Subject: Sewer inspection crawler for our catalogue

Hello,

We make pipe inspection equipment and sell it to small drain contractors and town works departments. We need a wheeled, tethered camera crawler for sewers, about 150 a year.

It must drive in pipes from 300 mm bore, over mud and 30 mm steps at the joints, at 25 m/min or more. In 450 and 500 mm pipes the operator must be able to bring the camera to the pipe's centre from the reel, within 20 s. The camera must look at least 120° to either side of straight ahead. It must also scan a whole pipe joint in one turn of 15 s at most, as often as wanted. Give it at least 500 lm wherever it looks. The operator also needs a view behind when backing out, and a way to find the crawler from the street.

It goes down manholes with 800 mm clear openings, hanging level. Allow for a snatch of three times its weight. One person carries it, so 16 kg at most. The tether must be free to stand upright during lowering and to trail level in the pipe.

It works under water and in sewer gas: IP68, with 1 bar of water outside.

It must run on our reels. They give 120 V DC, floating and monitored for insulation, for 140 W at the crawler. The tether is 300 m long and 7 mm thick, with two 0.75 mm² power cores, two twisted pairs, a screen and an aramid layer. A stuck crawler is pulled out by it, with up to 4.4 kN.

Our customers repair things themselves. The camera with its lamps must come off as one unit with hand tools, and so must each wheel. We also want slope, inner pressure and the camera's angles on the screen.

Please send us your proposal.

Regards,
Product management

---

## What a 300 mm pipe leaves

I choose 178 × 45 mm tyres, centred 86 mm off the middle. In a 300 mm pipe their shoulders touch about 109 mm below the pipe's centre. The crown then stands 266 mm above the tyres' lowest line. The folded crawler is 240 mm high at its hood, which leaves about 24 mm there.

The centre of a 450 or 500 mm pipe lies about 206 or 233 mm above that line. The head's roll axis must cover both; the lens sits 22 mm beside it.

Other load cases:

- **Step:** with two thirds of 137 N on the front wheels, a 30 mm step asks 92 N × 66.6 mm = 6.1 N m, or 3.1 N m a side.
- **Snatch:** 3 × 14 kg × 9.81 = 412 N; I use 420 N.
- **Recovery:** 4.4 kN through the whole tether joint, also when it pulls upward.

## Main choices

|Question|Option|Result|
|---|---|---|
|Wheel drive|A motor across the hull for each wheel|Two 62 mm motors end to end take 124 of the 127 mm between the tyres: no room for gears and seals|
||Chains|Need a tensioner in each sealed side|
||**One motor a side, spur gears**|Chosen: all wheels of a side turn together|
|Large wheels|Straight on the hull's axles|Wheelbase only 200 mm; the belly sinks 38 mm, to 59|
||**Drop gear cases**|Chosen: wheelbase 265 mm, hull floor 97 mm up|
|Lift|Telescopic column|A single stage of 98 mm does not fit the 80 mm between deck and hood top|
||Parallel arms of 175 mm|The head swings about 53 mm along the pipe; backward, the platform's tail hits the upright plug|
||**Scissors**|Chosen: the platform shifts under 3 mm|
|Supply|42 V down the tether|3.3 A × 14 Ω loses 47 V|
||**120 V, converter in the hull**|Chosen: 1.4 A loses 20 V and leaves 100 V|

## Six wheels from two motors

Each 22 mm brushless gear motor lies lengthwise and turns the middle axle through 15:30 bevels. Five 50-tooth gears link the three axles. Drop cases with 20, 20 and 40 teeth halve the speed again. The motor's 222 rpm becomes 55.5 rpm at the large wheels: 55.5 × π × 0.178 = 31 m/min. The 89 mm middle wheels turn twice as fast, so their treads keep pace. They hang clear of a flat floor and drive when the belly meets a step.

The bevel pinion runs in its own two bearings, so the motor's shaft carries torque alone. The spur gears are module 1, 7 mm wide and case-hardened.

## Torque and force of each axis

|Axis|Needs|Has|
|---|---|---|
|Wheels, a side|3.1 N m on the step|1.3 × 4 = 5.2 N m before losses; I count 3.2, peak 8|
|Lift screw|About 340 N folded, with friction (estimate)|0.6 N m × 2π × 0.2 / 1.5 mm = 500 N|
|Head roll|About 0.1 N m out of balance, plus seal drag|0.25 × 3 = 0.75 N m|
|Head swivel|About 0.1 N m|I count 0.17 N m; the clutch slips at 0.35|

## Lifting the camera

The scissor links turn on 8 mm pivots. A screw of 8 × 1.5 mm draws a crosshead 50 mm, which raises the head's axis from 177 to 274 mm. Folded is the hard end: 1 mm of crosshead lifts 6 mm, so 39 N of platform asks 230 N before friction. At 131 rpm the stroke takes 15 s. The thread locks itself, so no brake is needed. The acetal nut floats in the crosshead, so the screw takes thrust alone.

## A head that turns without end

A crossed roller bearing of 25 × 41 × 8 mm carries the fork's overhang in one short seat. Its neck is hollow for a slip ring, so roll has no stop. The capsule swivels ±137° between the fork's arms on a toothed belt. Both drives have slipping clutches against knocks. Both axes turn at 30°/s: once round takes 12 s.

The 650 lm lamp sits in the capsule beside the camera, so it follows the view. Four corner windows add side light.

## Pulling it out by the tether

The aramid is potted in a cone, so the contacts carry no pull. From there the force runs through anchor, nut, barrel, union sleeve, collar, knuckle and two 10 mm pins into the clevis.

- Pins: 2,200 N / 78.5 mm² = 28 MPa, of about 120 in shear.
- Sleeve lip on collar: 4,400 N / 80.5 mm² = 55 MPa, of 130 for soft bronze.
- Clevis screws, upward pull: 4,400 N × 31 mm puts about 2.3 kN on each lower M5, or 164 MPa; with 77 MPa of shear this makes 212, of 450 in class A2-70, which must be ordered.

The joint swings from 11° below level to 95° up.

## Materials and processes at 150 a year

This volume does not repay dies for the metal parts, so they are milled, turned or laser-cut.

|Pieces|Material|Process and what it asks|
|---|---|---|
|Hull, gear covers and cases, upper and front housing, fork, capsule|Aluminium 6061, anodised|Milled; a gear train's seats in one set-up|
|Rims, lamp housing and cap, motor mount, conduit|Aluminium 6061|Turned|
|Tie plates, rim rings, window frames|Aluminium 6061|Laser-cut flat, holes drilled|
|Deck, rails, links, side plates, hooks|Stainless 304|Laser-cut flat, holes drilled|
|Roof, hood|Stainless 304|Laser-cut and bent|
|Axles, lead screw, neck, knuckle, plug barrel, cone nut|Stainless 316|Turned; seal tracks ground|
|Gears of the wheel drive|16MnCr5|Hobbed, hardened, bores ground|
|Bushes, pins and guides of the lift; union sleeve and collar|Phosphor bronze|Turned or milled|
|Clevis; cable anchor|Brass|Milled; turned|
|Lead nut|Acetal|Milled|
|Middle tyres|Nitrile rubber|Moulded on 7075 hubs|

Bought: motors, converter, bevels, bearings, seals, large tyres, slip ring, cameras, lamp, laser, locating transmitter and contact inserts.

## Cables and dry rooms

Hull, platform and camera unit are three sealed rooms, each with a gas valve and a pressure sensor. Shaft seals have two lips, good for 2 bar either way. A 3.5 mm cable loops behind the scissors to the platform. A 4 mm cable crosses the tether hinge, guarded by a slot. The converter is isolated and the hull is bonded to the tether's screen, so the reel's monitor sees a core that touches the body. The main board senses slope. Encoders and zero switches give both head angles.

## Assembly and service

1. Fit axles and gears to the hull and close the gear covers.
2. Lower in converter, motors and main board; fit rear camera and tether joint.
3. Plug in the lift cable; close the deck; add the scissors.
4. Build the lift drive aside, then join it to top block and roof with the side plates.
5. Build the head, plug in its leads and close the camera unit.
6. Fit drop cases and wheels, then the potted plug. Fill with dry gas and test for leaks.

Three lock screws free the camera unit. One screw frees each wheel.

## Verdict on the brief

|Target|Verdict|
|---|---|
|300 mm pipe|Met on a straight run: 24 mm left at the hood. Open at a 30 mm step: 266 − 30 − 235 leaves 1 mm over the roof, so roof and front housing must come lower|
|Mud, 30 mm steps|Step torque open: 3.1 of 3.2 N m a side leaves nothing for tether drag; the 8 at peak and the grip to be tested|
|25 m/min|Met: 31 at rated motor speed, 29 on the tyres' shoulders in a 300 mm pipe, up to a pull of 2 × 3.2 / 0.089 = 72 N|
|Centre in 450 and 500 mm pipes, 20 s|Met, from about 400 to 577 mm, in 15 s; with the picture upright, the lens stands 22 mm beside the centre: 22 / 450 = 5% of the smaller bore, where sewer surveys allow 10%|
|120° each way; a turn in 15 s|Met: 137°; 12 s, endless|
|500 lm|Not shown: lamp rated 650 lm, less what glass and heat take; to be measured warm, behind its window|
|View behind; finding it|Met: rear camera; 33 kHz transmitter|
|800 mm opening|Met: 659 × 218 mm has a 694 mm diagonal, plug upright|
|Hanging level, 420 N snatch|To be tested on the two hull hooks, 210 N each, once bending in their 3 mm necks is worked out|
|16 kg|About 13.9 kg by adding up the pieces, over my first budget of 12.3; to be weighed|
|Tether level to upright|Met: −11° to 95°|
|IP68, 1 bar|To be tested|
|Sewer gas|Explosion protection not shown: please name the zone; motors, lamps and housings must be assessed for it before release|
|120 V, 140 W, 300 m|Supply met: 100 V arrives; tether drag to be tested|
|4.4 kN|Metal parts worked out above hold; resin cone to be tested|
|Units off with hand tools|Met: three screws, and one a wheel|
|Slope, pressure, angles|Measured and sent to the reel; display on its screen to be tested|

The crawler hangs from its hull hooks alone. An eye on the platform would hang it about 35° nose down, and a snatch there would put about 1.7 kN on the lift screw. If its nut gave way, the hull would drop up to 98 mm over the manhole and jerk on the lift's end stop.

One trade-off I accept, then three open points:

- In a 300 mm pipe the camera sits about 61 mm above the centre.
- With the plug on its forward stop, the rising platform brushes the transmitter by 0.4 mm and tips the free hinge. The stop must move to about 90°, which leaves 8 mm.
- The bevel pinions' bearings have no shim. Their end play may run from −0.03 to 0.27 mm, so shims must be added.
- The corner LEDs are estimated at 102 °C of an allowed 110 °C. That is too close for an estimate: measure them, and cut their current if they run hotter.

design.py (build123d, millimetres) builds the pieces and their assembly, and ends with product, the parts list, where each made piece names the folder of its shop programs. Its other words: bodies: what moves as one, the first standing still; joins: how the copies of a body hold; joints: a tree, each at 0 in the pose drawn; stops: copies that meet at the end of a range; loops: pins that close a linkage; couples: gears, screws, belts and cables; rolls: how it runs on the floor; order: each copy with the way it comes from, and how far; show: about six seconds of the product at work; along: threaded on before the wire is fixed; yearly: how many are made in a year; spec: the ratings, loads, sizes and flows of such a product; drives: what moves each axis; tools: tool points with their payload; harnesses: wires and cables with their ends, holds and runs, cut to length. Part 1 of 5:

FILE: design.py
"""Sewer inspection crawler: six driven wheels, scissor lift, lamp module, rolling and swivelling camera head, jointed tether plug."""

import math
from contextlib import contextmanager

from build123d import *


def polar(radius, angle, centre=(0, 0)):
    return centre[0] + radius * math.cos(math.radians(angle)), centre[1] + radius * math.sin(math.radians(angle))


# Turned sections are rows of (diameter, z) or (diameter, z, chamfer); outlines are rows of (x, y) or (x, y, corner radius).

# ---- Fits, screws and seals
RIGHT, LEFT = SIDES = (-1, 1)
PRESS, BEARING_PRESS = 0.02, 0.01  # on the shaft; a bearing's seat is k5
RING_FIT = 0.01  # off a bearing's seat: M7
END_PLAY = 0.2  # of an axle between its bearings
RUNNING = 0.05  # off the shaft
LEAD_IN = 0.4
EDGE_BREAK = 0.3  # of cut edges that a hand meets
SHAFT_FLAT = 0.5
GASKET_GAP, GASKET_T = 0.5, 0.6  # flat rubber, squeezed by a sixth
CORD, CORD_DEPTH, CORD_GROOVE = 1.5, 1.15, 2  # O-rings, squeezed by 23 %
CORD_LAND, CORD_BEND = 1.3, 4.5  # from a gear pocket to the middle of its cover's O-ring
DOWEL_D, DOWEL_L, DOWEL_SEAT = 3, 8, 5  # locating pins: pressed into one piece, a slip fit in the other
MAGNET_D, MAGNET_L = 3, 2  # mark the zero of the head's axes
PITCH = {1.6: 0.35, 2: 0.4, 2.5: 0.45, 3: 0.5, 4: 0.7, 5: 0.8, 6: 1, 8: 1, 20: 1, 24: 1.5, 26: 1, 27: 1.5}
CLEARANCE = {1.6: 1.8, 2: 2.4, 2.5: 2.9, 3: 3.4, 4: 4.5, 5: 5.5}
CAP_HEAD = {1.6: 3, 2: 3.8, 2.5: 4.5, 3: 5.5, 4: 7, 5: 8.5}
SUNK_HEAD = 2.24  # ISO 10642, times the thread
KEY_W, KEY_L, KEY_SHAFT, KEY_HUB = 3, 6, 1.8, 1.4  # DIN 6885 A
LONG_KEY_L = 8  # where no press fit helps
WHEEL_KEY_W, WHEEL_KEY_SHAFT, WHEEL_KEY_HUB = 4, 2.5, 1.8  # DIN 6885 B: 110 MPa on the rim at 8 N m
BEARING = {"6800": (10, 19, 5), "6801": (12, 21, 5), "6901": (12, 24, 6), "6000": (10, 26, 8), "688": (8, 16, 5), "roller": (25, 41, 8)}
ROLLER_D = 25  # bore
ROLLER_OD = 41  # outer diameter
ROLLER_B = 8  # width
ROLLER_PITCH = 32.7  # rollers' circle
ROLLER_ROLLER = 3.0  # roller diameter, about
ROLLER_SEAM = 41  # diameter at which the split shows
AXLE_SEAL, SCREW_SEAL, NECK_SEAL = (12, 20, 4), (10, 19, 4), (28, 40, 7)
VALVE_M, GLAND_M, GLAND_H = 5, 8, 14
LIFT_CABLE_D, TAIL_CABLE_D = 3.5, 4

# ---- Wheels
TYRE_D, TYRE_W, TREAD, TYRE_WALL = 178, 45, 2.2, 4
TREAD_PITCHES = 24
WHEEL_Y, WHEEL_Z = 86, TYRE_D / 2
RIM_D, RIM_HALF, RIM_FLANGE = 100, 21, 3
BEAD_D = 93  # ETRTO 47-93
RIM_FLOOR, RIM_HUB, RIM_SEAT = -2, -15, -6
RIM_DISH = [(80, RIM_HALF, 0.6), (78, 17), (60, 10), (59, RIM_FLOOR, 1)]
RIM_RECESS_D, RIM_WELL_D = 40, 64
RIM_WELL = [(BEAD_D, -14), (RIM_WELL_D, -14), (RIM_WELL_D, 9), (71, 9), (71, 11.5), (78, 11.5), (78, 14), (BEAD_D, 14)]
RIM_SCREWS = [polar(27, 45 + 90 * k) for k in range(4)]
RIM_VALVE_R, RIM_AIR_Z = 20, -11
RIM_PULLER = polar(14, 55)
VALVE_ANGLE = {-1: 35, 1: 75}
MID_Y, MID_W, MID_D, MID_BAND = 49, 17, 86, 7
MID_HUB_D, MID_FACE_D, MID_FACE_T = 50, 55, 2
STUDS, STUD_H = 24, 1.5
STUD_TAPER, MID_DRAFT = 38, 0.1  # so that the tyre leaves a mould of two halves
MID_WASHER_D, MID_WASHER_T = 16, 3

# ---- Hull, about the middle axle
AXLE_Z, AXLE_PITCH = 127, 100
AXLES_X = [-AXLE_PITCH, 0, AXLE_PITCH]
IDLERS_X = [-AXLE_PITCH / 2, AXLE_PITCH / 2]
HULL_REAR, HULL_FRONT, HULL_Y, HULL_Z = -145, 133, 39, 30
HULL_SIDE = [(HULL_REAR, -HULL_Z), (HULL_FRONT, -HULL_Z, 14), (HULL_FRONT, HULL_Z, 14), (HULL_REAR, HULL_Z)]
BAY_REAR, BAY_FRONT, BAY_Y, BAY_FLOOR, BAY_R = -129, 105, 25, -20, 6.5
CONVERTER_X, CONVERTER_SINK, CONVERTER, CONVERTER_SEAT = 71, 2.5, (64, 37, 10.5), 2
CONVERTER_SCREWS = [(a * 19, b * 10) for a in SIDES for b in SIDES]
SUMPS, SUMP_W = [(-83, 52, 7), (CONVERTER_X, 68, CONVERTER_SINK)], 44  # place, length and depth
WAIST_X, WAIST_HALF, WAIST_Y = -27, 10, 11  # carries the middle deck screws
DECK_CORD, DECK_GROOVE, DECK_GROOVE_DEPTH, DECK_LAND = 2, 2.6, 1.55, 1.7
DECK_SCREWS = [(x, s * y) for x, y in ((-139, 31), (WAIST_X, 20), (113, 10)) for s in SIDES]
LEDGE_SCREWS = [(25, s * 34) for s in SIDES]  # keep the deck on its seal against the gas
GEAR_FLOOR, GEAR_ROOM = 31, 0.6
NOSE_HOLES, NOSE_HOLE_D = [polar(19, a, (AXLE_PITCH, 0)) for a in (-34, 0, 34)], 10  # lighten the hull, inside the covers' seals
COVER_Y, COVER_T = HULL_Y, 4
CATCH_SCREW = (122, 23)
COVER_SCREWS = [(a * x, b * z) for x, z in ((25, 20), (75, 20), CATCH_SCREW) for a in SIDES for b in SIDES] + [(-137, 0)]
COVER_DOWELS, DOWEL_FLOAT = [(-137, -14), (129, -14)], 0.3  # the rear one locates; the front one only clocks, in a slot with this play each way
CATCH = [(118.2, 18, 2), (126, 18, 3), (131, 27, 4), (128, 36, 3), (114, 36, 1), (114, 33), (118.2, 33)]
DRUM_D, DRUM_Y, SPIGOT_D, SPIGOT_Y = 53, 48, 26, 50
SHOULDER_D = 18  # behind the outer rings
GREASE_PORT, PORT_H = (-49, 13), 7
HOOK_Y, HOOK_T, HOOK_WASHER = 48, 3, (4.3, 9, 0.8)
HOOK_SCREWS = [(53, 5), (53, -20)]
HOOK = [(46, -27, 4), (60, -27, 4), (59, 12, 20), (74, 32, 1), (70, 34, 1), (58, 19, 3), (49, 19, 3), (41, 29, 1.5), (51, 31, 1), (52, 27, 1), (56, 27, 1),
        (56, 36, 4), (35, 36, 5), (35, 29, 5), (47, 11, 20)]
TIE_T, TIE_TOP, TIE_BOTTOM, TIE_KNEE = 4, 9, -5, 48  # about the wheel axles
REAR_CAMERA, REAR_CAMERA_D, REAR_CAMERA_L = (20.5, 21), 16, 14  # it looks past the side of the plug
REAR_SHANK_D, REAR_EARS, REAR_EAR = 8, [(10.5, -5), (-11.5, 3)], (3.2, 2)  # uneven ears, so that it fits upright only; their radius and thickness
HULL_VALVE = (-17, 20)
TAIL_BORE, TAIL_RING = 12, 14  # passes the plugs of the tether joint's cable; the O-ring round it
BOND_SCREW, LUG_T = (-12, 0), 0.8  # ties the body to the tether's screen

# ---- Gear trains
MODULE, GEAR_W, BACKLASH = 1, 7, 0.08
AXLE_TEETH, PINION_TEETH, WHEEL_TEETH = 50, 20, 40
GEAR_HOLES = {AXLE_TEETH: (11, 15.5), WHEEL_TEETH: (6, 13)}  # six lightening holes: diameter, radius
BEVEL_TEETH, BEVEL_FACE = (15, 30), 5
JOURNAL_D, SEAT_D, END_D = 12, 14, 10
GEAR_Y = GEAR_FLOOR + 0.5
PIN_D, BUSH_D, BUSH_L, BUSH_PLAY = 8, 12, 7.8, 0.1  # pressing a bush in takes a third of its play
PIN_L, HULL_PIN_SEAT = 12, 5
DROP_PIN_L, CASE_PIN_SEAT, LID_PIN_SEAT, LID_PIN_BOSS = 14, 2.2, 4, (14, 5.2)  # held at both ends: 30 MPa on the case at 8 N m
CLIP_GROOVE, CLIP_LAND, CLIP_ROOM = 1.1, 0.7, (18, 1.7)
BEVEL_IN, BEVEL_OUT, AXLE_IN = 16, 25, 13.5
MOTOR_Y, MOTOR_X, MOTOR_WALL = 11.5, 32, 2.7
BULKHEAD_X, BULKHEAD_TOP, KEEPER_Z = 17, 13.5, 8.5
PINION_BACK = BULKHEAD_X + 2 * BEARING["6801"][2]  # each pinion's hub runs in two bearings: 770 N on the first at the peak torque, of the 1040 N that it bears
FOOT_SCREWS, FOOT_T = [(-2, 0), (7, 0)], 6
# Gear motors: diameter, length, boss, shaft diameter, shaft length, thread, screw places
DRIVE_MOTOR = (22, 62, 12, 6, 16, 2, [polar(8, 45 + 90 * k) for k in range(4)])
LIFT_MOTOR = (22, 50, 12, 6, 14.5, 2, [polar(8.5, 45 + 90 * k) for k in range(4)])
HEAD_MOTOR = (13, 36, 6, 3, 12, 1.6, [polar(4.8, 90 + 180 * k) for k in range(2)])
ROLL_MOTOR = (*HEAD_MOTOR[:4], 8.5, *HEAD_MOTOR[5:])

# ---- Drop gear cases, about the end axle, x toward the wheel
DROP_IDLER = MODULE * PINION_TEETH
DROP = DROP_IDLER + MODULE * (PINION_TEETH + WHEEL_TEETH) / 2
DROP_ANGLE = math.degrees(math.asin((AXLE_Z - WHEEL_Z) / DROP))
DROP_TURN = {1: -DROP_ANGLE, -1: 180 + DROP_ANGLE}
WHEEL_X = AXLE_PITCH + polar(DROP, DROP_ANGLE)[0]
CASE_R, CASE_BACK, CASE_H, CASE_BOSS_D, CASE_BOSS_H = 31, 3, 11, 28, 4.5
LID_Y, LID_T, LID_BOSS_D, LID_BOSS_H = DRUM_Y + CASE_H, 3, 32, 11
DROP_GEAR_Y = DRUM_Y + CASE_BACK + 0.5
DRUM_SCREWS = [polar(21.5, a) for a in (70, 180, 290)]
TIE_SCREWS = [polar(26.5, a, (DROP, 0)) for a in (0, 100, 260)]
LID_DOWELS = [(DROP / 2, s * 24) for s in SIDES]

# ---- Deck and scissors, about the top of the deck
PLATE_T = 3
DECK_Z = AXLE_Z + HULL_Z + PLATE_T
DECK_Y, DECK_FRONT, DECK_TAB, DECK_TAB_Y = 45.5, 118, (-61, -40), 50
RAIL_Y, RAIL_REAR, RAIL_FRONT = 24, -96, 155
RAIL = [(RAIL_REAR, 0), (RAIL_FRONT, 0), (RAIL_FRONT, 16, 2), (100, 22, 30), (56, 15, 10), (20, 14, 10), (-12, 8, 10), (-32, 13, 3), (-44, 14, 2), (-46, 20, 2),
        (-57, 20, 5), (-73, 10, 5), (RAIL_REAR, 10, 1)]
RAIL_SCREWS, ELBOW_SCREW, GUIDE_SCREW, BAR_SCREW = [(-90, 5), (-80, 5)], (-52, 15), (69, 10), (149, 7)
TAIL_ROOF = [(-DECK_Y, 0), (DECK_Y, 0), (DECK_Y, 10, 1.5), (RAIL_Y - 2, 15, 20), (2 - RAIL_Y, 15, 20), (-DECK_Y, 10, 1.5)]
TAIL_FRONT, TAIL_SCREWS, TAIL_SEAT, TAIL_RECESS_D = -75, [(-106, s * 34) for s in SIDES], 9, 8.5
TAIL_BAY = [(TAIL_FRONT + 1, 15), (RAIL_REAR + 1, 15, 3), (RAIL_REAR - 9, 22, 8), (-132, 22, 8)]  # half of the room for the lift cable's loop
ELBOW_H, ELBOW_WELL, ELBOW_WELL_D, ELBOW_GLAND_Z = 20, (-10, -1), 12, 7
ELBOW_REACH, ELBOW_SLANT = 12, 10  # the gland points aside, so that the folded loop leans across its room
ELBOW_FACE = [(polar(ELBOW_REACH, 180 - ELBOW_SLANT, ELBOW_WELL)[0] + (y - polar(ELBOW_REACH, ELBOW_SLANT, ELBOW_WELL)[1]) * math.tan(math.radians(ELBOW_SLANT)), y, 3.5)
              for y in (-12, 12)]
ELBOW_SIDE = [(-58, 12), (-58, RAIL_Y), (-35, RAIL_Y), (-35, 15, 3.5), (0, 15, 3)]
ELBOW = [*ELBOW_SIDE, *((x, -y, *r) for x, y, *r in reversed(ELBOW_SIDE)), *ELBOW_FACE]
ELBOW_SCREWS = [(x, s * y) for x, y in ((-50, 18), (ELBOW_WELL[0], 11)) for s in SIDES]
GUIDE_Y, GUIDE_REAR, GUIDE_H, BAR_REAR = 20, 63, 14, 144.5
FOOT_Z, RISE = 7, 15  # lower pivots above the deck; middle pivot above them, folded
BASE_PIVOT_X, MID_PIVOT_X, TOP_PIVOT_X = -41, 45, -48
SLIDER_X, FOOT_X = 2 * MID_PIVOT_X - BASE_PIVOT_X, 2 * MID_PIVOT_X - TOP_PIVOT_X
SLIDE = 50
OUTER_HALF, INNER_HALF = math.hypot(SLIDER_X - MID_PIVOT_X, RISE), math.hypot(FOOT_X - MID_PIVOT_X, RISE)
OUTER_Y, INNER_Y, LINK_END, LINK_MID, LINK_WAIST = 27.5, 16.5, 6.2, 9, 40
PIVOT_D, FOOT_D, PIVOT_PLAY, SLOT_W, SPACER_D = 8, 6, 0.2, 8.4, 11
TOP_SHOULDER_D, TOP_PIN_TIP, TOP_PIN_THREAD = 13.5, 2, 8.2

# ---- Platform, about the lead screw's axis
PLATFORM_Z = DECK_Z + FOOT_Z + 2 * RISE
SIDE_Y, SIDE_TOP, SIDE_REAR, SIDE_FRONT, SIDE_BOTTOM = 31, 25, -136, 158, -11
SIDE_TAIL = [(SIDE_REAR, SIDE_TOP, 24), (SIDE_REAR, SIDE_BOTTOM, 9)]
SIDE_PLATE = [*SIDE_TAIL, (-62, SIDE_BOTTOM, 20), (-42, -8, 2), (-34, 0, 6), (-23, -7, 4), (5, -8, 20), (43, -1, 2), (49, 3, 5), (55, -1, 2), (66, -1, 4), (78, -9, 6),
              (SIDE_FRONT, -9, 1), (SIDE_FRONT, SIDE_TOP, 1)]
SIDE_WINDOW, SIDE_WINDOW_SIZE = (-50, 12), (18, 10)
BLOCK_SCREWS, NOSE_SCREWS = [(-118, 7), (-72, 17), (-72, -1)], [(133, 13), (149, 13)]
HOUSING_SCREWS, ROOF_SCREW = [(6, 20), (19, 20), (72, 20), (72, 12)], (118, 20)
BLOCK_FRONT, BLOCK_NOTCH, BLOCK_NOTCH_Y = -61, (-111, -93), 15
WING_Z = 7
BLOCK_POCKETS = [(-133.5, 0, 13, 7), (-127, 0, 13, 17), (-118, -73, 13, 22.5), (-118, 0, 7.5, 22.5),
                 (-90, -64, 18, 14)]  # from below, for the lift cable's loop: rear, front, half width and ceiling
SHEET_T, SHEET_R = 1.5, 2
ROOF_REAR, ROOF_SKIRT, ROOF_FRONT, ROOF_TIP_R = -9, 138, 181, 5
ROOF_Z, ROOF_FLAT, ROOF_SLOPE, ROOF_NOSE = 37.25, 10, 18, 17  # the middle of the sheet
ROOF_Y = SIDE_Y - SHEET_T / 2
ROOF_HALF = [(ROOF_FLAT, ROOF_Z), (ROOF_Y, ROOF_Z - (ROOF_Y - ROOF_FLAT) * math.tan(math.radians(ROOF_SLOPE))), (ROOF_Y, WING_Z)]
HOOD = [(-75, SIDE_TOP - SHEET_T / 2), (-57, SIDE_TOP - SHEET_T / 2), (-38, 42), (-20, 42), (-11, 34)]
HOOD_Y, HOOD_TONGUE_Y, HOOD_R, HOOD_SCREWS = 25, 14, 6, [(-69, s * 10) for s in SIDES]
UPPER_FRONT, UPPER_Y, UPPER_TOP = SLIDER_X - SLIDE - 5, 16, 28
WING_GAP = (25, 66)
UPPER_BORE, MOUNT_X, MOUNT_T, THRUST_X, THRUST_SHOULDER_D = 26.5, 49, 6, 62, 17
MOUNT_RECESS, THRUST_WALL = (15, 2.5), 2
DUCT_Z, DUCT_D = 20, 8
CONDUIT_D, CONDUIT_SEAT, CONDUIT_PLAY, CONDUIT_RING = 12, 5.5, 1, 2.2  # it floats between the housings, on an O-ring at each end
END_CAP_T, END_CAP_SCREWS = 4, [(s * 12, z) for z in (-12, 23) for s in SIDES]
LEAD_D, LEAD_PITCH, LEAD_END, LEAD_RELIEF = 8, 1.5, 148, (6, 3)
LEAD_JOURNAL_D, LEAD_CONE = SCREW_SEAL[0], 2.8  # the seal passes clear over the thread, and up a cone of 20 degrees onto its ground track
LEAD_HEAD_D, LEAD_HEAD_L, LEAD_SOCKET, LEAD_CHIP_ROOM = 13, 7, 9, 3  # a D bore takes the motor's torque: 150 MPa on its flat at the current limit
RETAINER = (8, 16, 1)  # DIN 6799: groove, outside, thickness
CROSSHEAD_HALF, CAGE_Y, CAGE_Z, CAGE_WALL = 5, 11.5, 9, 3.5
NUT_W, NUT_L, NUT_PLAY, NUT_FLOAT = 16, 13, 0.1, 0.4  # the nut floats in the crosshead, so the screw takes thrust alone
NUT_X = CAGE_WALL - CROSSHEAD_HALF + NUT_PLAY + NUT_L / 2

# ---- Front housing, lamp module and neck, about the head's axis
HEAD_Z = 177
NOSE_L, NOSE_R, NOSE_LOW, NOSE_WALL, NOSE_BACK = 25.5, 38, -25, 7, 7
NOSE_TOP = [(NOSE_R, 18, 60), (31, 48, 10.5), (10, 55.5, 20)]
NOSE_LID_X, NOSE_LID_T = SIDE_FRONT + NOSE_L + GASKET_GAP, 3
NOSE_LID_SCREWS = [(s * y, z) for y, z in (polar(34.5, -60, (0, NOSE_LOW)), (34.5, NOSE_LOW), (34.5, 10), (22, 47.5)) for s in SIDES]
TONGUE_L, TONGUE_Y, NOSE_VALVE = 45, 20.5, (14, -8)
LAMP_X, COLLAR_D, SOCKET_D, SOCKET_L, LOCK_X = 196, 46, 30, 18, -4
LOCK_ANGLES, SOCKET_RINGS = (90, 210, 330), (-13, -9.8)
# Plugging in shuts 3.7 cm3 of air into a room of 7.3 round the inserts: 0.5 bar, 36 N against the hand
SPIGOT_L, POST_D, SPIGOT_HOLLOW, SOCKET_HOLLOW = 15.3, 15, (24, 16), (29, 4.5)  # each hollow's diameter, and its depth from the contacts
MOUTH_D, MOUTH_L = 32, 7.5  # wider than the O-rings, which pass the lock screws' holes untouched
DIMPLE, DIMPLE_DEPTH, CAMERA_KEY = (3, 5), 2, polar(19.5, 300)  # seats of the lock screws; the pin that sets the camera upright
INSERT_D, INSERT_L, INSERT_SEAT, INSERT_BORE = 12, 8, 5, 10  # seven-way contact inserts, each against a shoulder
PIN_SETBACK, CONTACT_D, PAD = 0.3, 1, (1.5, 0.3)  # the spring pins bridge a gap between the inserts, to pads that lie sunk
POST_L = SOCKET_L - PIN_SETBACK  # so the lamp module seats on the socket's collar alone
CONTACTS = [polar(3.2, 60 * k) for k in range(6)] + [(0, 0)]  # of the pins, seen from their cups; the sockets count the other way round
LAMP_FLATS, LAMP_CORNERS, LAMP_ROUND, LAMP_END_D = 78, 90, 93, 72
LAMP_L, CAP_L, LAMP_BORE, LAMP_FLOOR = 66, 13, 70, 6
LAMP_SEAM = (10, 1, 0.3)  # the rear cap is one with the housing, its seam a groove: place, width, depth
CORNERS = [45 + 90 * k for k in range(4)]
WINDOW_X, WINDOW, GLASS, FRAME, LED_DEPTH = 33, (28, 11), (31, 14, 2), (44, 18), 6
FRAME_SCREWS = [(a * 18.5, b * 5.8) for a in SIDES for b in SIDES]
CAP_SCREWS, CAP_SEAT, CAP_NOTCH, CAP_SPIGOT = [polar(41, a) for a in CORNERS], 6, 7, 4.7
ROLLER_PROUD = 0.3  # the split outer ring stands out of its seat, so the roll case bears on the ring alone
CAP_VALVE = polar(27.5, 212)
ROLL_MODULE, ROLL_TEETH, ROLL_W, ROLL_BORE, ROLL_PRESS = 0.5, (24, 72), 4, 24, 0.06
ROLL_CENTRES = ROLL_MODULE * sum(ROLL_TEETH) / 2
ROLL_CASE_D, ROLL_CASE_H, ROLL_CASE_T, ROLL_HUB, ROLL_HUB_D = 65, 10, 2.5, 6, 30
ROLL_CASE_SCREWS = [polar(26, a) for a in (0, 50, 130, 180, 245, 295)]
ROLL_CASE_DOWELS = [polar(28, a) for a in (155, 328)]
ROLL_INDEX, SENSOR_D, SENSOR_L, SENSOR_GAP = (0, -14.8), 4, 10, 1
CLUTCH_SEAT, CLUTCH_D, CLUTCH_W, CLUTCH_FLANGE = 6, 7, 4, (9, 0.8)  # tolerance rings, which slip at 0.35 N m
SLIP_D, SLIP_L, SLIP_ROTOR_D, SLIP_SCREWS = 12.5, 26, 8, [polar(9.5, a) for a in (30, 150, 270)]
NECK_D, NECK_FLANGE_D, NECK_FLANGE_T, NECK_PILOT_D = 28, 50, 6, 14
NECK_BORE, NECK_GRIP, NECK_TAIL = 11, 5, 7
NECK_SCREWS = [polar(19, a) for a in CORNERS]

# ---- Camera head, about the point where its axes cross
FORK_X, SWIVEL_X = 304, 390
FORK_REAR, FORK_Y, FORK_Z, FORK_GAP, FORK_THROAT = FORK_X - SWIVEL_X, 27, 24, 21, -51
SCOOP_R, SCOOP_DEPTH = 21, 8
PANELS = [(-71, (22, 40), 1.5), (-68, (7, 32), 2)]  # place, size, depth
REAR_BEVEL, NOTCH_X, NOTCH = 2.5, -80.5, (4, 5, 1)
WELL_X, WELL = -71.2, (21.6, 20)
ARM_COVER_H, ARM_COVER_R, ARM_ROOM_Y, ARM_ROOM_H, ARM_SEAT = 14, 11, 12, 11.5, 5
ARM_CROWN_R = ((FORK_Y - ARM_COVER_R) ** 2 + ARM_COVER_H**2 - ARM_COVER_R**2) / (2 * (ARM_COVER_H - ARM_COVER_R))
ARM_SCREWS = [(x, s * y) for x, y in ((-79, 21), (-46, 22), (-14, 22), polar(22, 40)) for s in SIDES]
LOWER, UPPER = SIDES
TRUNNIONS = {UPPER: ("688", 7, 3.2), LOWER: ("6800", 9, 4.1)}  # bearing, seat in the capsule, and the radius of the set screw's flat
TRUNNION_IN, TRUNNION_BORE, TRUNNION_HEAD, TRUNNION_TIP, GROMMET_D, GROMMET_DEPTH = 12, 5, 0.6, 0.5, 7, 16
BELT_PITCH, BELT_W, BELT_CENTRES, PULLEY_TEETH, PULLEY_H, PULLEY_FLANGE = 2, 6, 67.8, (16, 32), 6.1, 0.5
TAKE_UP, MOTOR_PLATE, PLATE_SCREWS = 0.5, (26, 23, 3, (4, 0)), [(12, s * 9) for s in SIDES]  # about the swivel motor, which slides to tighten the belt
SWIVEL, STOP_R, STOP_PIN, STOP_GROOVE, STOP_DEPTH = 137, 12, (2.5, 6), 2.9, 1.6
SWIVEL_INDEX = (-17, 0)
TRUNNION_SCREW_Z, TRUNNION_SCREW_WELL = 16.3, 15
LOOM_D, CLIP_AT, CLIP_SIZE, CLIP_Z = 3, (8, 3), 10, 2.5
PULLEY_Z = FORK_Z + BEARING["688"][2] + TRUNNION_HEAD
CAPSULE_REAR, CAPSULE_FRONT, CAPSULE_Y, CAPSULE_Z = -33, 43, (-15, 26), 20.5
CAPSULE_ARC = (58, 68, 0.6)  # a shallow groove ahead of each arm: its diameters and depth
CAPSULE_SEAM = (38, 1, 0.3)  # the front plate is one with the capsule, its seam a groove: place, width, depth
BARREL_Y, BARREL_X, BARREL_D, BARREL_L, BARREL_M, BARREL_THREAD = -22, -12, 32, 55, 26, 8
POD_SEAL_D, POD_LEAD, POD_LEAD_ANGLE = 26.7, 1.2, 20  # the barrel's O-ring enters its bore by a cone whose mouth is wider than the ring
POD_MOUTH_D, POD_SEAL_L = POD_SEAL_D + 2 * POD_LEAD * math.tan(math.radians(POD_LEAD_ANGLE)), POD_LEAD + CORD_GROOVE
BARREL_RING_Z = CORD_GROOVE / 2 - POD_SEAL_L
BARREL_STEPS = [(30.4, 0, 0.3), (30.4, 4), (29.6, 4), (29.6, 6), (31.2, 6), (31.2, 22), (30.4, 22), (30.4, 24), (BARREL_D, 24), (BARREL_D, 40), (31, 40), (31, 44),
                (BARREL_D, 44), (BARREL_D, 49), (31.4, 49), (31.4, 51), (BARREL_D, 51), (BARREL_D, BARREL_L, 1)]
POD_D, BACK_Y, BACK_T, BACK_CHAMFER = 31, 10, 10, 4
BACK_SCREWS = [(y, s * z) for y, z in ((-30, 8), (19, 7)) for s in SIDES]
CAMERA_D, CAMERA_L, BARREL_BORE, LENS_GLASS = 22, 44, 22.4, (26, 2)
POD_DEPTH, CAMERA_SEAT, CAMERA_SCREWS, CAMERA_SCREW_SEAT = 12, 6, [(0, s * 8) for s in SIDES], 2.2
BACK_ROOM = (42, 18, 6)
LASER, LASER_D, LASER_CAP = (14, 10), 8, (16, 4)
SPOT, SPOT_WINDOW, SPOT_GLASS, SPOT_DEPTH = (10, -9), (24, 11), (26, 14, 2), 11.5

# ---- Tether joint, about its hinge; z runs along the plug
HINGE_X, HINGE_Z, PLUG_ANGLE = -176, 122, 52
CLEVIS_Y, CLEVIS_Z, CLEVIS_R, CLEVIS_THROAT, CLEVIS_FLANGE = 18.2, 17, 13, 14, (64, 7)
CLEVIS_SCREWS = [(a * 25, b * 11) for a in SIDES for b in SIDES]
HINGE_PIN_D, HINGE_PIN_L, HINGE_SCREWS = 10, 14, [(0, s * 14.2) for s in SIDES]
TONGUE_HALF, KNUCKLE_R, WIRE_SLOT, WIRE_BORE = 10, 12, 8, 6
SLOT_FLOOR, SLOT_END = -6, 14  # the slot's floor guards the cable from below
PLUG_RANGE = (-11.3 - PLUG_ANGLE, 94.6 - PLUG_ANGLE)  # the knuckle's heel and its shank meet the clevis
SLEEVE_Z, COLLAR_Z, MATE_Z, PLUG_Z, PLUG_END = 42, 47, 55, 68, 112
PILOT_D, CONTACT_Z = 18.8, 65  # the knuckle's nose, which enters the plug and seats metal on metal round an O-ring
COLLAR_END = MATE_Z - 0.3  # clear of the plug
KEY_PIN, KEY_PIN_R, KEY_PIN_Z = (3, 4), 8.3, 58  # clocks the plug before the contacts meet; its slot stays outside the O-ring's recess
COLLAR_SLOT = (3, 2)  # for a tube spanner
KNUCKLE_D, SLEEVE_D, PLUG_D = 34, 31, 36
SPANNER_HOLES, SPANNER_HOLE, SPANNER_Z, PLUG_RING_Z = (88, 208, 328), (3.5, 3), 75, 107
COLLAR_M, SLEEVE_M, NUT_M, NUT_THREAD = 20, 27, 24, 10
ANCHOR_D, ANCHOR_Z, ANCHOR_SCREWS, ANCHOR_ANGLE = 22.5, 76, (85, 97), -75
ANCHOR_NOSE_D, ANCHOR_RING_Z, ANCHOR_STEP = 20.3, 78.3, 81.2  # the O-ring passes the screws' holes untouched
WIRE_ROOM_D, WIRE_ROOM_Z, RESIN_Z = 15, 72, 96  # the cores coil here, long enough to be soldered in front of the plug's mouth
ANCHOR_CONE, ANCHOR_THROAT, ANCHOR_BORE, ANCHOR_TAIL = 18, 11.5, 8, (17.2, 124)
NUT_Z = PLUG_END + 0.3  # the nut clamps the anchor before its shoulder seats
NUT_CONE = [(30, 0), (30, 2), (34, 2, 0.6), (34, 19, 1), (29, 19), (26, 31), (24, 31), (19, 50, 1), (13, 50), (13, 65), (9.5, 65), (9.5, 73, 0.4)]
ANCHOR_END = NUT_Z - NUT_THREAD + 2
NUT_FLATS, NUT_FLATS_Z = 18, 43
NUT_HOLLOW, NUT_HOLLOW_Z = 17.5, 30
FLUTES, TETHER_D, GUARD_L, GUARD_WIRE = 6, 7, 60, 1.5
SONDE, SONDE_Z, SONDE_SEAT, SONDE_SCREWS = (15, 16, 36), 92, 16.5, (-7, 7)

# ---- Boards
BOARD_T, STANDOFF = 1.6, 5
MAIN_BOARD, MAIN_BOARD_T, MAIN_BOARD_X = (88, 47), 2, -83
MAIN_BOARD_SCREWS = [(a * 31, b * 10) for a in SIDES for b in SIDES]
HEAD_BOARD_D, HEAD_BOARD_HOLE, HEAD_BOARD_SCREWS, HEAD_STANDOFF = 67, 11, [polar(20, a) for a in (25, 155, 270)], 3
LIFT_BOARD_R, LIFT_BOARD_TOP, LIFT_BOARD_SCREWS = 30, 6, [(-26, 2), (2, 2), (0, -26)]  # about the centre of the front housing's round end
LED_BOARD = (22, 9.5, 1)
FORK_BOARD, FORK_BOARD_X = (46, 23, 1), -35


# ---- Places
def across(x, y, z, side, turn=0):
    """A place on one side, y from the middle: its z points outward, its x is raised by turn."""
    c, s = polar(1, turn)
    return Location(Plane((x, side * y, z), x_dir=(c, 0, s), z_dir=(0, side, 0)))


def upright(x, y, z, side, thickness, turn=0):
    """The place of a flat plate that is the same on both sides; y is its inner face."""
    return across(x, y if side == RIGHT else -y - thickness, z, RIGHT, turn)


def ahead(x, y, z, way=1):
    return Location(Plane((x, y, z), x_dir=(0, 1, 0), z_dir=(way, 0, 0)))


def level(points, z, way=1):
    return [Location(Plane((x, y, z), x_dir=(1, 0, 0), z_dir=(0, 0, way))) for x, y in points]


def radial(radius, angle, z):
    """A place on a round piece: its z points outward, its x along the piece."""
    return Location(Plane((*polar(radius, angle), z), x_dir=(0, 0, 1), z_dir=(*polar(1, angle), 0)))


def flanks(points, y):
    return [across(x, y, z, side) for side in SIDES for x, z in points]


def up(z):
    return Pos(0, 0, z)


OVER = Rot(180, 0, 0)


# ---- Sketches
def outline(rows, corner=fillet):
    points = [row[:2] for row in rows]
    if sum(a[0] * b[1] - a[1] * b[0] for a, b in zip(points, points[1:] + points[:1])) < 0:
        points.reverse()
    with BuildSketch() as sketch:
        Polygon(*points, align=None)
        for x, y, size in (row for row in rows if len(row) > 2):
            corner(sketch.vertices().sort_by_distance((x, y, 0))[0], size)
    return sketch.sketch


def section(rows):
    return Plane.XZ * outline([(d / 2, *rest) for d, *rest in rows], chamfer)


def rounded(width, height, radius, centre=(0, 0)):
    return outline([(centre[0] + a * width / 2, centre[1] + b * height / 2, radius) for a, b in ((-1, -1), (1, -1), (1, 1), (-1, 1))])


def both_sides(half):
    return [(-y, *rest) for y, *rest in reversed(half)] + list(half)


def band(line, thickness, radius):
    """The section of a sheet that is bent along this middle line."""
    ways = [math.atan2(b[1] - a[1], b[0] - a[0]) for a, b in zip(line, line[1:])]
    faces = {1: [], -1: []}
    for point, before, after in zip(line, ways[:1] + ways, ways + ways[-1:]):
        for side, rows in faces.items():
            place = polar(side * thickness / 2 / math.cos((after - before) / 2), math.degrees(before + after) / 2 + 90, point)
            rows.append(place if after == before else (*place, radius + thickness * (side * (after - before) < 0)))
    return outline(faces[1] + faces[-1][::-1])


def tooth_flank(module, teeth, steps=4):
    """Radius and half angle along an involute flank of 20 degrees, from root to tip."""
    pitch, pressure = module * teeth / 2, math.radians(20)
    base, root, tip = pitch * math.cos(pressure), pitch - 1.25 * module, pitch + module
    half = (math.pi / 2 - BACKLASH) / teeth + math.tan(pressure) - pressure
    start = max(base, root)
    radii = [start + (tip - start) * (k / steps) ** 1.5 for k in range(steps + 1)]
    rows = [(r, math.degrees(half - math.tan(math.acos(base / r)) + math.acos(base / r))) for r in radii]
    return [(root, rows[0][1])] * (root < base) + rows


def gear_outline(module, teeth):
    flank, step = tooth_flank(module, teeth), 360 / teeth
    rising, falling = ([Vector(*polar(r, side * a)) for r, a in flank] for side in SIDES)
    tooth = [Edge.make_spline(points[-5:]) for points in (rising, falling)]
    tooth += [Edge.make_line(*points[:2]) for points in (rising, falling) if len(points) > 5]
    tooth.append(Edge.make_three_point_arc(rising[-1], (flank[-1][0], 0), falling[-1]))
    tooth.append(Edge.make_three_point_arc(falling[0], polar(flank[0][0], step / 2), polar(flank[0][0], step - flank[0][1])))
    return Face(Wire([edge.rotate(Axis.Z, k * step) for k in range(teeth) for edge in tooth]))


def room_radius(teeth):
    return MODULE * (teeth / 2 + 1) + GEAR_ROOM


def gear_room(gears, grow=0, blend=1.5):
    """The pocket round a row of gears, given as (x, teeth)."""
    with BuildSketch() as sketch:
        for x, teeth in gears:
            with Locations((x, 0)):
                Circle(room_radius(teeth) + grow)
        fillet([v for v in sketch.vertices() if abs(v.Y) > 1], blend)
    return sketch.sketch


def bay_outline(grow=0):
    y, r = BAY_Y + grow, BAY_R + grow
    rear, front = WAIST_X - WAIST_HALF + grow, WAIST_X + WAIST_HALF - grow
    half = [(BAY_REAR - grow, y, r), (rear, y, r), (rear, WAIST_Y + grow, 7 - grow), (front, WAIST_Y + grow, 7 - grow), (front, y, r), (BAY_FRONT + grow, y, r)]
    return outline(half + [(x, -y, r) for x, y, r in reversed(half)])


def egg(first, second, apart):
    """Two circles on the x axis and their tangents."""
    angle = math.degrees(math.acos((first - second) / apart))
    with BuildSketch() as sketch:
        with BuildLine():
            a = ThreePointArc(polar(first, angle), (-first, 0), polar(first, -angle))
            b = ThreePointArc(polar(second, -angle, (apart, 0)), (apart + second, 0), polar(second, angle, (apart, 0)))
            Line(a @ 1, b @ 0)
            Line(b @ 1, a @ 0)
        make_face()
    return sketch.sketch


def nose_outline(inset=0):
    with BuildSketch() as sketch:
        add(outline(both_sides([*reversed(NOSE_TOP), (NOSE_R, NOSE_LOW)])))
        with Locations((0, NOSE_LOW)):
            Circle(NOSE_R)
        if inset:
            offset(amount=-inset)
    return sketch.sketch


def lamp_outline(grow=0):
    with BuildSketch() as sketch:
        Rectangle(LAMP_FLATS + 2 * grow, LAMP_FLATS + 2 * grow)
        Rectangle(LAMP_CORNERS + 2 * grow, LAMP_CORNERS + 2 * grow, rotation=45, mode=Mode.INTERSECT)
    return sketch.sketch


def arm_outline(rear=FORK_REAR, half=FORK_Y, size=REAR_BEVEL, corner=chamfer):
    with BuildSketch() as sketch:
        add(outline([(rear, -half, size), (0, -half), (0, half), (rear, half, size)], corner))
        Circle(half)
    return sketch.sketch


def arm_room():
    return arm_outline(WELL_X - WELL[0] / 2, ARM_ROOM_Y, 5.5, fillet)


def back_outline():
    return Pos(BARREL_Y, 0) * egg(POD_D / 2, POD_D / 2, BACK_Y - BARREL_Y)


def back_room():
    return rounded(*BACK_ROOM, ((BARREL_Y + BACK_Y) / 2, 0))


# ---- Features, added to or cut from the piece that is being built
def block(xs, ys, zs, mode=Mode.ADD):
    with Locations(tuple(sum(pair) / 2 for pair in (xs, ys, zs))):
        Box(*(abs(b - a) for a, b in (xs, ys, zs)), mode=mode)


def boss(places, d, height):
    with Locations(*places):
        Cylinder(d / 2, height, align=(Align.CENTER, Align.CENTER, Align.MIN))


def drilled(places, d, depth):
    with Locations(*places):
        Cylinder(d / 2, depth, align=(Align.CENTER, Align.CENTER, Align.MAX), mode=Mode.SUBTRACT)


def coned(places, d, mouth, depth=None):
    with Locations(*places):
        Cone(d / 2, mouth / 2, depth or (mouth - d) / 2, align=(Align.CENTER, Align.CENTER, Align.MAX), mode=Mode.SUBTRACT)


def seat(places, d, depth):
    drilled(places, d, depth)
    coned(places, d, d + 2 * LEAD_IN)


def dowel_seats(places):
    seat(places, DOWEL_D - PRESS, DOWEL_SEAT + 1)


def dowel_holes(places, depth=DOWEL_L - DOWEL_SEAT + 1):
    seat(places, DOWEL_D + PRESS, depth)


def dowel_slot(spot, depth):
    """Along x, in the underside, with a lead-in."""
    r, end = (DOWEL_D + PRESS) / 2, Pos(*spot) * Pos(-DOWEL_FLOAT, 0)
    extrude(end * egg(r, r, 2 * DOWEL_FLOAT), depth, dir=(0, 0, 1), mode=Mode.SUBTRACT)
    extrude(end * egg(r + LEAD_IN, r + LEAD_IN, 2 * DOWEL_FLOAT), LEAD_IN, taper=45, mode=Mode.SUBTRACT)


def cord_groove(line):
    """For an O-ring along this line, in the underside of a cover that seats metal on metal."""
    extrude(line(CORD_GROOVE / 2) - line(-CORD_GROOVE / 2), CORD_DEPTH, dir=(0, 0, 1), mode=Mode.SUBTRACT)


def trench(place, inner, outer, depth):
    """A ring-shaped groove in a face."""
    with BuildSketch() as sketch:
        Circle(outer / 2)
        Circle(inner / 2, mode=Mode.SUBTRACT)
    extrude(place * sketch.sketch, -depth, mode=Mode.SUBTRACT)


def tapped(places, m, depth):
    """A blind thread, and the tap drill's hole beyond it."""
    drilled(places, m, depth)
    drilled(places, m - PITCH[m], depth + 2 * PITCH[m])


def countersunk(places, m, depth):
    drilled(places, CLEARANCE[m], depth)
    coned(places, CLEARANCE[m], SUNK_HEAD * m)


def counterbored(places, m, depth, above):
    """The places are the faces under the heads."""
    drilled(places, CLEARANCE[m], depth)
    drilled([place * up(above) for place in places], CAP_HEAD[m] + 0.5, above)


def ring_seat(size):
    _, outer, width = BEARING[size]
    return outer - RING_FIT, width


def clip_groove(d, z):
    """Rows of DIN 471's groove for a 10 mm shaft, from z upward."""
    return [(d, z), (9.6, z), (9.6, z + CLIP_GROOVE), (d, z + CLIP_GROOVE)]


def keyseat(d, z, length=KEY_L, width=KEY_W, depth=KEY_SHAFT):
    extrude(radial(d / 2 - depth, 0, z - (length - width) / 2) * egg(width / 2, width / 2, length - width), width, mode=Mode.SUBTRACT)


def keyway(d, length):
    block((0, d / 2 + KEY_HUB), (-KEY_W / 2, KEY_W / 2), (0, length), Mode.SUBTRACT)


def d_bore(d, zs):
    """A bore with a flat toward +x."""
    with BuildSketch() as sketch:
        Circle(d / 2)
        with Locations((d - SHAFT_FLAT, 0)):
            Rectangle(d, d, mode=Mode.SUBTRACT)
    extrude(up(zs[0]) * sketch.sketch, zs[1] - zs[0], mode=Mode.SUBTRACT)


def ring_groove(d, z):
    """Rows of an O-ring's groove in a spigot, in rising z."""
    low, high, root = z - CORD_GROOVE / 2, z + CORD_GROOVE / 2, d - 2 * CORD_DEPTH
    return [(d - RUNNING, low), (root, low), (root, high), (d - RUNNING, high)]


def turned(rows):
    with BuildPart() as piece:
        revolve(section(rows), Axis.Z)
    return piece.part


def sleeve(bore, d, length):
    return turned([(bore, 0), (d, 0, 0.3), (d, length, 0.3), (bore, length)])


def gasket(shape, opening, screws, m):
    with BuildPart() as piece:
        extrude(shape, GASKET_T)
        extrude(opening, GASKET_T, mode=Mode.SUBTRACT)
        drilled(level(screws, GASKET_T), CLEARANCE[m], GASKET_T)
    return piece.part


def other_hand(part):
    with BuildPart() as piece:
        mirror(part, Plane.XZ)
    return piece.part


# ---- Hull and wheel drive
def train_room(*more):
    return gear_room([(x, AXLE_TEETH) for x in AXLES_X + IDLERS_X], *more)


def cover_seal_line(grow=0):
    return train_room(CORD_LAND + grow, CORD_BEND - grow)


REAR_CAMERA_FACE = ahead(HULL_REAR, *REAR_CAMERA, -1)
REAR_SCREWS = [(y, -z) for y, z in REAR_EARS]


def make_hull():
    outer, width = ring_seat("6801")
    with BuildPart() as hull:
        extrude(Plane.XZ * outline(HULL_SIDE), HULL_Y, both=True)
        extrude(up(BAY_FLOOR) * bay_outline(), HULL_Z - BAY_FLOOR, mode=Mode.SUBTRACT)
        for x, length, depth in SUMPS:
            extrude(up(BAY_FLOOR) * rounded(length, SUMP_W, BAY_R, (x, 0)), -depth, mode=Mode.SUBTRACT)
        extrude(up(HULL_Z) * (bay_outline(DECK_LAND + DECK_GROOVE) - bay_outline(DECK_LAND)), -DECK_GROOVE_DEPTH, mode=Mode.SUBTRACT)
        for side in SIDES:
            extrude(across(0, GEAR_FLOOR, 0, side) * train_room(), HULL_Y - GEAR_FLOOR, mode=Mode.SUBTRACT)
        axles = flanks([(x, 0) for x in AXLES_X], GEAR_FLOOR)
        seat(axles, outer, width)
        drilled(axles, SHOULDER_D, GEAR_FLOOR - BAY_Y + BAY_R)  # right through the bay's round corners
        drilled(flanks(NOSE_HOLES, GEAR_FLOOR), NOSE_HOLE_D, GEAR_FLOOR - 1)
        seat(flanks([(x, 0) for x in IDLERS_X], GEAR_FLOOR), PIN_D - PRESS, HULL_PIN_SEAT)
        tapped(flanks(COVER_SCREWS, HULL_Y), 3, 7)
        dowel_seats(flanks(COVER_DOWELS, HULL_Y))
        tapped(level(DECK_SCREWS, HULL_Z), 4, 9)
        tapped(level(LEDGE_SCREWS, HULL_Z), 3, 6)
        drilled(level(TAIL_SCREWS, HULL_Z), CLEARANCE[4], 1)
        tapped(level(FOOT_SCREWS, BAY_FLOOR), 3, 7)
        tapped(level([(MAIN_BOARD_X + x, y) for x, y in MAIN_BOARD_SCREWS], BAY_FLOOR), 2.5, 6.5)
        tapped(level([(CONVERTER_X + x, y) for x, y in CONVERTER_SCREWS], BAY_FLOOR - CONVERTER_SINK), 2.5, 4.8)
        hinge = HINGE_Z - AXLE_Z
        tapped([ahead(HULL_REAR, y, hinge + z, -1) for y, z in CLEVIS_SCREWS], 5, 12.5)
        for y, z, d in ((0, hinge, TAIL_BORE), (*REAR_CAMERA, REAR_SHANK_D + 0.1), (*HULL_VALVE, VALVE_M - PITCH[VALVE_M])):
            drilled([ahead(HULL_REAR, y, z, -1)], d, BAY_REAR - HULL_REAR + 4.5)
        drilled([ahead(HULL_REAR, *HULL_VALVE, -1)], VALVE_M, 8)
        trench(ahead(HULL_REAR, 0, hinge, -1), TAIL_RING, TAIL_RING + 2 * CORD_GROOVE, CORD_DEPTH)
        drilled([REAR_CAMERA_FACE], REAR_SHANK_D + 2 * CORD_GROOVE, CORD_DEPTH)
        tapped([REAR_CAMERA_FACE * place for place in level(REAR_SCREWS, 0)], 2.5, 4.8)
        tapped(level([BOND_SCREW], BAY_FLOOR), 3, 6.5)
    return hull.part


def make_right_gear_cover():
    outer, width = ring_seat("6801")
    drum, spigot, pad = DRUM_Y - COVER_Y, SPIGOT_Y - COVER_Y, HOOK_Y - COVER_Y
    axles = [(x, 0) for x in AXLES_X]
    (x, high), (_, low) = HOOK_SCREWS
    with BuildPart() as cover:
        extrude(outline(HULL_SIDE), COVER_T)
        boss(level(axles[::2], 0), DRUM_D, drum)
        boss(level(axles, 0), SPIGOT_D - RUNNING, spigot)
        chamfer(cover.edges().group_by(Axis.Z)[-1], LEAD_IN)
        extrude(rounded(11, high - low + 11, 5, (x, (high + low) / 2)), pad)
        seat(level(axles, 0, -1), outer, width)
        seat(level(axles, spigot), *AXLE_SEAL[1:])
        drilled(level(axles, spigot), SHOULDER_D - 1, spigot)
        countersunk(level(COVER_SCREWS, COVER_T), 3, COVER_T)
        dowel_holes(level(COVER_DOWELS[:1], 0, -1), COVER_T)
        dowel_slot(COVER_DOWELS[1], COVER_T)
        cord_groove(cover_seal_line)
        tapped([Pos(end * AXLE_PITCH, 0) * Rot(0, 0, turn) * place for end, turn in DROP_TURN.items() for place in level(DRUM_SCREWS, drum)], 3, 6)
        tapped(level(HOOK_SCREWS, pad), 4, 5.3)
        boss(level([GREASE_PORT], 0), 10, PORT_H)
        drilled(level([GREASE_PORT], PORT_H), 5, PORT_H)
    return cover.part


def make_left_gear_cover():
    return other_hand(make_right_gear_cover())


def make_deck_catch():
    with BuildPart() as catch:
        extrude(outline(CATCH), PLATE_T)
        drilled(level([CATCH_SCREW], PLATE_T), CLEARANCE[3], PLATE_T)
    return catch.part

def make_motor_bulkhead():
    """Each pinion slides in with its bearings, and one washer keeps both."""
    _, _, pilot, _, _, m, screws = DRIVE_MOTOR
    with BuildPart() as bulkhead:
        block((BULKHEAD_X, MOTOR_X), (0.1 - BAY_Y, BAY_Y - 0.1), (BAY_FLOOR, BULKHEAD_TOP))
        block((FOOT_SCREWS[0][0] - 6, BULKHEAD_X), (-9, 9), (BAY_FLOOR, BAY_FLOOR + FOOT_T))
        drilled(level(FOOT_SCREWS, BAY_FLOOR + FOOT_T), CLEARANCE[3], FOOT_T)
        for side in SIDES:
            mouth, flange = (ahead(x, side * MOTOR_Y, 0, -1) for x in (BULKHEAD_X, MOTOR_X))
            seat([mouth], BEARING["6801"][1], PINION_BACK - BULKHEAD_X)
            drilled([mouth], SHOULDER_D, MOTOR_X - MOTOR_WALL - BULKHEAD_X)
            drilled([mouth], pilot, MOTOR_X - BULKHEAD_X)
            counterbored([flange * place for place in level(screws, MOTOR_WALL)], m, MOTOR_WALL, MOTOR_WALL)
        drilled([ahead(BULKHEAD_X, 0, KEEPER_Z, -1)], 5, MOTOR_X - BULKHEAD_X)
    return bulkhead.part


def spur_gear(teeth, bore, keyed):
    with BuildPart() as gear:
        extrude(gear_outline(MODULE, teeth), GEAR_W, dir=(0, 0, 1))
        seat(level([(0, 0)], GEAR_W) + level([(0, 0)], 0, -1), bore, GEAR_W)
        if keyed:
            keyway(bore, GEAR_W)
        if teeth in GEAR_HOLES:
            d, radius = GEAR_HOLES[teeth]
            drilled(level([polar(radius, 30 + 60 * k) for k in range(6)], GEAR_W), d, GEAR_W)
    return gear.part


def make_axle_gear():
    return spur_gear(AXLE_TEETH, SEAT_D, True)


def make_idler_gear():
    return spur_gear(AXLE_TEETH, BUSH_D, False)


def make_drop_pinion():
    return spur_gear(PINION_TEETH, END_D, True)


def make_drop_idler():
    return spur_gear(PINION_TEETH, BUSH_D, False)


def make_wheel_gear():
    return spur_gear(WHEEL_TEETH, SEAT_D, True)


def make_idler_bush():
    return sleeve(PIN_D + BUSH_PLAY, BUSH_D + 2 * PRESS, BUSH_L)


def gear_seat():
    """Rows from one bearing's shoulder to the other's; every axle's origin is the inner one."""
    length = COVER_Y - GEAR_FLOOR - END_PLAY
    return [(JOURNAL_D, 0), (SEAT_D + PRESS, 0, 0.3), (SEAT_D + PRESS, length, 0.3), (JOURNAL_D, length)]


def make_end_axle():
    inner, step, d = -BEARING["6801"][2], DROP_GEAR_Y - GEAR_FLOOR, END_D - PRESS
    end = step + GEAR_W + CLIP_GROOVE + CLIP_LAND
    with BuildPart() as axle:  # the drop pinion slides on by hand, so nothing is pressed through the bearings
        revolve(section([(0, inner), (JOURNAL_D, inner, LEAD_IN), *gear_seat(), (JOURNAL_D, step, LEAD_IN), (d, step), *clip_groove(d, step + GEAR_W),
                         (d, end, 0.2), (0, end)]), Axis.Z)
        keyseat(SEAT_D, (GEAR_W + 1) / 2)
        keyseat(END_D, step + GEAR_W / 2, KEY_L + KEY_W)
    return axle.part


def make_middle_axle():
    inner, clip, bevel, step, end = (y - GEAR_FLOOR for y in (AXLE_IN, BEVEL_IN, BEVEL_OUT, DROP_GEAR_Y, MID_Y + MID_W - 0.5))
    d = END_D - PRESS
    with BuildPart() as axle:
        revolve(section([(0, inner), (d, inner, 0.3), *clip_groove(d, clip - CLIP_GROOVE), (d, bevel), (JOURNAL_D, bevel, 0.3), *gear_seat(),
                         (JOURNAL_D, step, 0.3), (d, step), (d, end, LEAD_IN), (0, end)]), Axis.Z)
        keyseat(END_D, (clip + bevel) / 2, LONG_KEY_L)
        keyseat(SEAT_D, (GEAR_W + 1) / 2)
        keyseat(END_D, (step + end) / 2, LONG_KEY_L)
        tapped([up(end)], 4, 10)
    return axle.part


def make_wheel_axle():
    origin = DRUM_Y + CASE_BACK
    inner, end = -BEARING["6801"][2], WHEEL_Y + RIM_SEAT - origin
    with BuildPart() as axle:
        revolve(section([(0, inner), (JOURNAL_D, inner, LEAD_IN), *gear_seat(), (JOURNAL_D, end, 0.8), (0, end)]), Axis.Z)
        keyseat(SEAT_D, (GEAR_W + 1) / 2)
        keyseat(JOURNAL_D, end - LONG_KEY_L / 2, LONG_KEY_L + WHEEL_KEY_W, WHEEL_KEY_W, WHEEL_KEY_SHAFT)
        tapped([up(end)], 5, 10)
    return axle.part


def case_outline():
    return egg(DRUM_D / 2, CASE_R, DROP)


def case_room():
    return gear_room([(0, PINION_TEETH + 4), (DROP_IDLER, PINION_TEETH), (DROP, WHEEL_TEETH)])


def lid_seal_line(grow=0):
    return egg(*(room_radius(teeth) + CORD_LAND + grow for teeth in (PINION_TEETH + 4, WHEEL_TEETH)), DROP)


def make_drop_case():
    _, outer, width = BEARING["6801"]  # H7: the wheel axle slides in with its bearings on
    with BuildPart() as case:
        extrude(case_outline(), CASE_H)
        boss(level([(DROP, 0)], 0, -1), CASE_BOSS_D, CASE_BOSS_H)
        extrude(up(CASE_BACK) * case_room(), CASE_H, mode=Mode.SUBTRACT)
        drilled([up(CASE_BACK)], SPIGOT_D, CASE_BACK)
        drilled([OVER], SPIGOT_D + 2 * CORD_GROOVE, CORD_DEPTH)
        drilled(level([(DROP_IDLER, 0)], CASE_BACK), PIN_D - PRESS, CASE_PIN_SEAT)
        dowel_seats(level(LID_DOWELS, CASE_H))
        seat(level([(DROP, 0)], CASE_BACK), outer, width)
        drilled(level([(DROP, 0)], CASE_BACK), SHOULDER_D, width + 0.7)
        drilled(level(DRUM_SCREWS + TIE_SCREWS, CASE_H), CLEARANCE[3], CASE_H)
    return case.part


def make_drop_lid():
    with BuildPart() as lid:
        extrude(case_outline(), LID_T)
        boss(level([(DROP, 0)], 0), LID_BOSS_D, LID_BOSS_H)
        boss(level([(DROP_IDLER, 0)], 0), *LID_PIN_BOSS)
        seat(level([(DROP, 0)], 0, -1), *BEARING["6901"][1:])  # H7
        seat(level([(DROP, 0)], LID_BOSS_H), *AXLE_SEAL[1:])
        drilled(level([(DROP, 0)], LID_BOSS_H), SHOULDER_D, LID_BOSS_H)
        seat(level([(DROP_IDLER, 0)], 0, -1), PIN_D + PRESS, LID_PIN_SEAT)
        drilled([OVER], *CLIP_ROOM)
        dowel_holes(level(LID_DOWELS, 0, -1), LID_T)
        cord_groove(lid_seal_line)
        countersunk(level(DRUM_SCREWS + TIE_SCREWS, LID_T), 3, LID_T)
    return lid.part


def tie_cases():
    return [Pos(end * AXLE_PITCH, AXLE_Z - WHEEL_Z) * Rot(0, 0, turn) for end, turn in DROP_TURN.items()]


def make_tie_plate():
    half = [(TIE_KNEE, TIE_TOP, 20), (80, -6, 20), (WHEEL_X, -6), (WHEEL_X, -20), (77, -20, 20), (TIE_KNEE - 3, TIE_BOTTOM, 10)]
    cases = tie_cases()
    with BuildPart() as plate:
        with BuildSketch():
            add(outline(both_sides(half)))
            with Locations((-WHEEL_X, 0), (WHEEL_X, 0)):  # the eyes that carry the gear cases
                Circle(CASE_R)
                Circle(CASE_BOSS_D / 2 + 0.2, mode=Mode.SUBTRACT)
            with Locations(*cases):
                Circle(DRUM_D / 2 + 1, mode=Mode.SUBTRACT)
        extrude(amount=TIE_T)
        drilled([case * place for case in cases for place in level(TIE_SCREWS, TIE_T)], 3, TIE_T)
    return plate.part


def make_hook():
    with BuildPart() as hook:
        extrude(outline(HOOK), HOOK_T)
        drilled(level(HOOK_SCREWS, HOOK_T), CLEARANCE[4], HOOK_T)
    return hook.part


# ---- Wheels
def make_rim():
    bead = RIM_HALF - RIM_FLANGE
    with BuildPart() as rim:
        revolve(section([(CLEARANCE[5], RIM_FLOOR), (CLEARANCE[5], RIM_SEAT), (JOURNAL_D + PRESS, RIM_SEAT), (JOURNAL_D + PRESS, RIM_HUB, LEAD_IN), (RIM_RECESS_D, RIM_HUB),
                         (RIM_RECESS_D, -bead), (BEAD_D, -bead, 1), *RIM_WELL, (BEAD_D, bead), (RIM_D, bead, 0.6), (RIM_D, RIM_HALF, 0.8), *RIM_DISH]), Axis.Z)
        extrude(up(RIM_HUB) * egg(WHEEL_KEY_W / 2, WHEEL_KEY_W / 2, JOURNAL_D / 2 + WHEEL_KEY_HUB), RIM_SEAT - RIM_HUB + 0.3, mode=Mode.SUBTRACT)  # milled keyway
        tapped(level(RIM_SCREWS, -bead, -1), 4, 9)
        tapped(level([RIM_PULLER], RIM_FLOOR), 4, 7.5)
        tapped(level([(RIM_VALVE_R, 0)], RIM_FLOOR), VALVE_M, 6.5)
        drilled(level([(RIM_VALVE_R, 0)], RIM_FLOOR), VALVE_M - PITCH[VALVE_M], RIM_FLOOR - RIM_AIR_Z + 1.5)
        drilled([radial(BEAD_D / 2, 0, RIM_AIR_Z)], 2.5, BEAD_D / 2 - RIM_VALVE_R)  # air from the valve to the tyre
    return rim.part


def make_rim_ring():
    with BuildPart() as ring:
        boss([up(0)], RIM_D, RIM_FLANGE)
        drilled([up(RIM_FLANGE)], RIM_RECESS_D, RIM_FLANGE)
        countersunk(level(RIM_SCREWS, RIM_FLANGE), 4, RIM_FLANGE)
    return ring.part


def make_middle_hub():
    recess, neck = DROP_GEAR_Y - MID_Y, MID_W - MID_FACE_T
    with BuildPart() as hub:
        revolve(section([(END_D, recess, 0.3), (SPIGOT_D + 4, recess), (SPIGOT_D + 4, 0), (MID_HUB_D, 0), (MID_HUB_D, neck), (MID_FACE_D, neck), (MID_FACE_D, MID_W),
                         (END_D, MID_W)]), Axis.Z)
        keyway(END_D, MID_W)
    return hub.part


def make_hub_washer():
    with BuildPart() as washer:
        revolve(section([(0, 0), (MID_WASHER_D, 0), (MID_WASHER_D, MID_WASHER_T, 0.6), (0, MID_WASHER_T)]), Axis.Z)
        countersunk([up(MID_WASHER_T)], 4, MID_WASHER_T)
    return washer.part
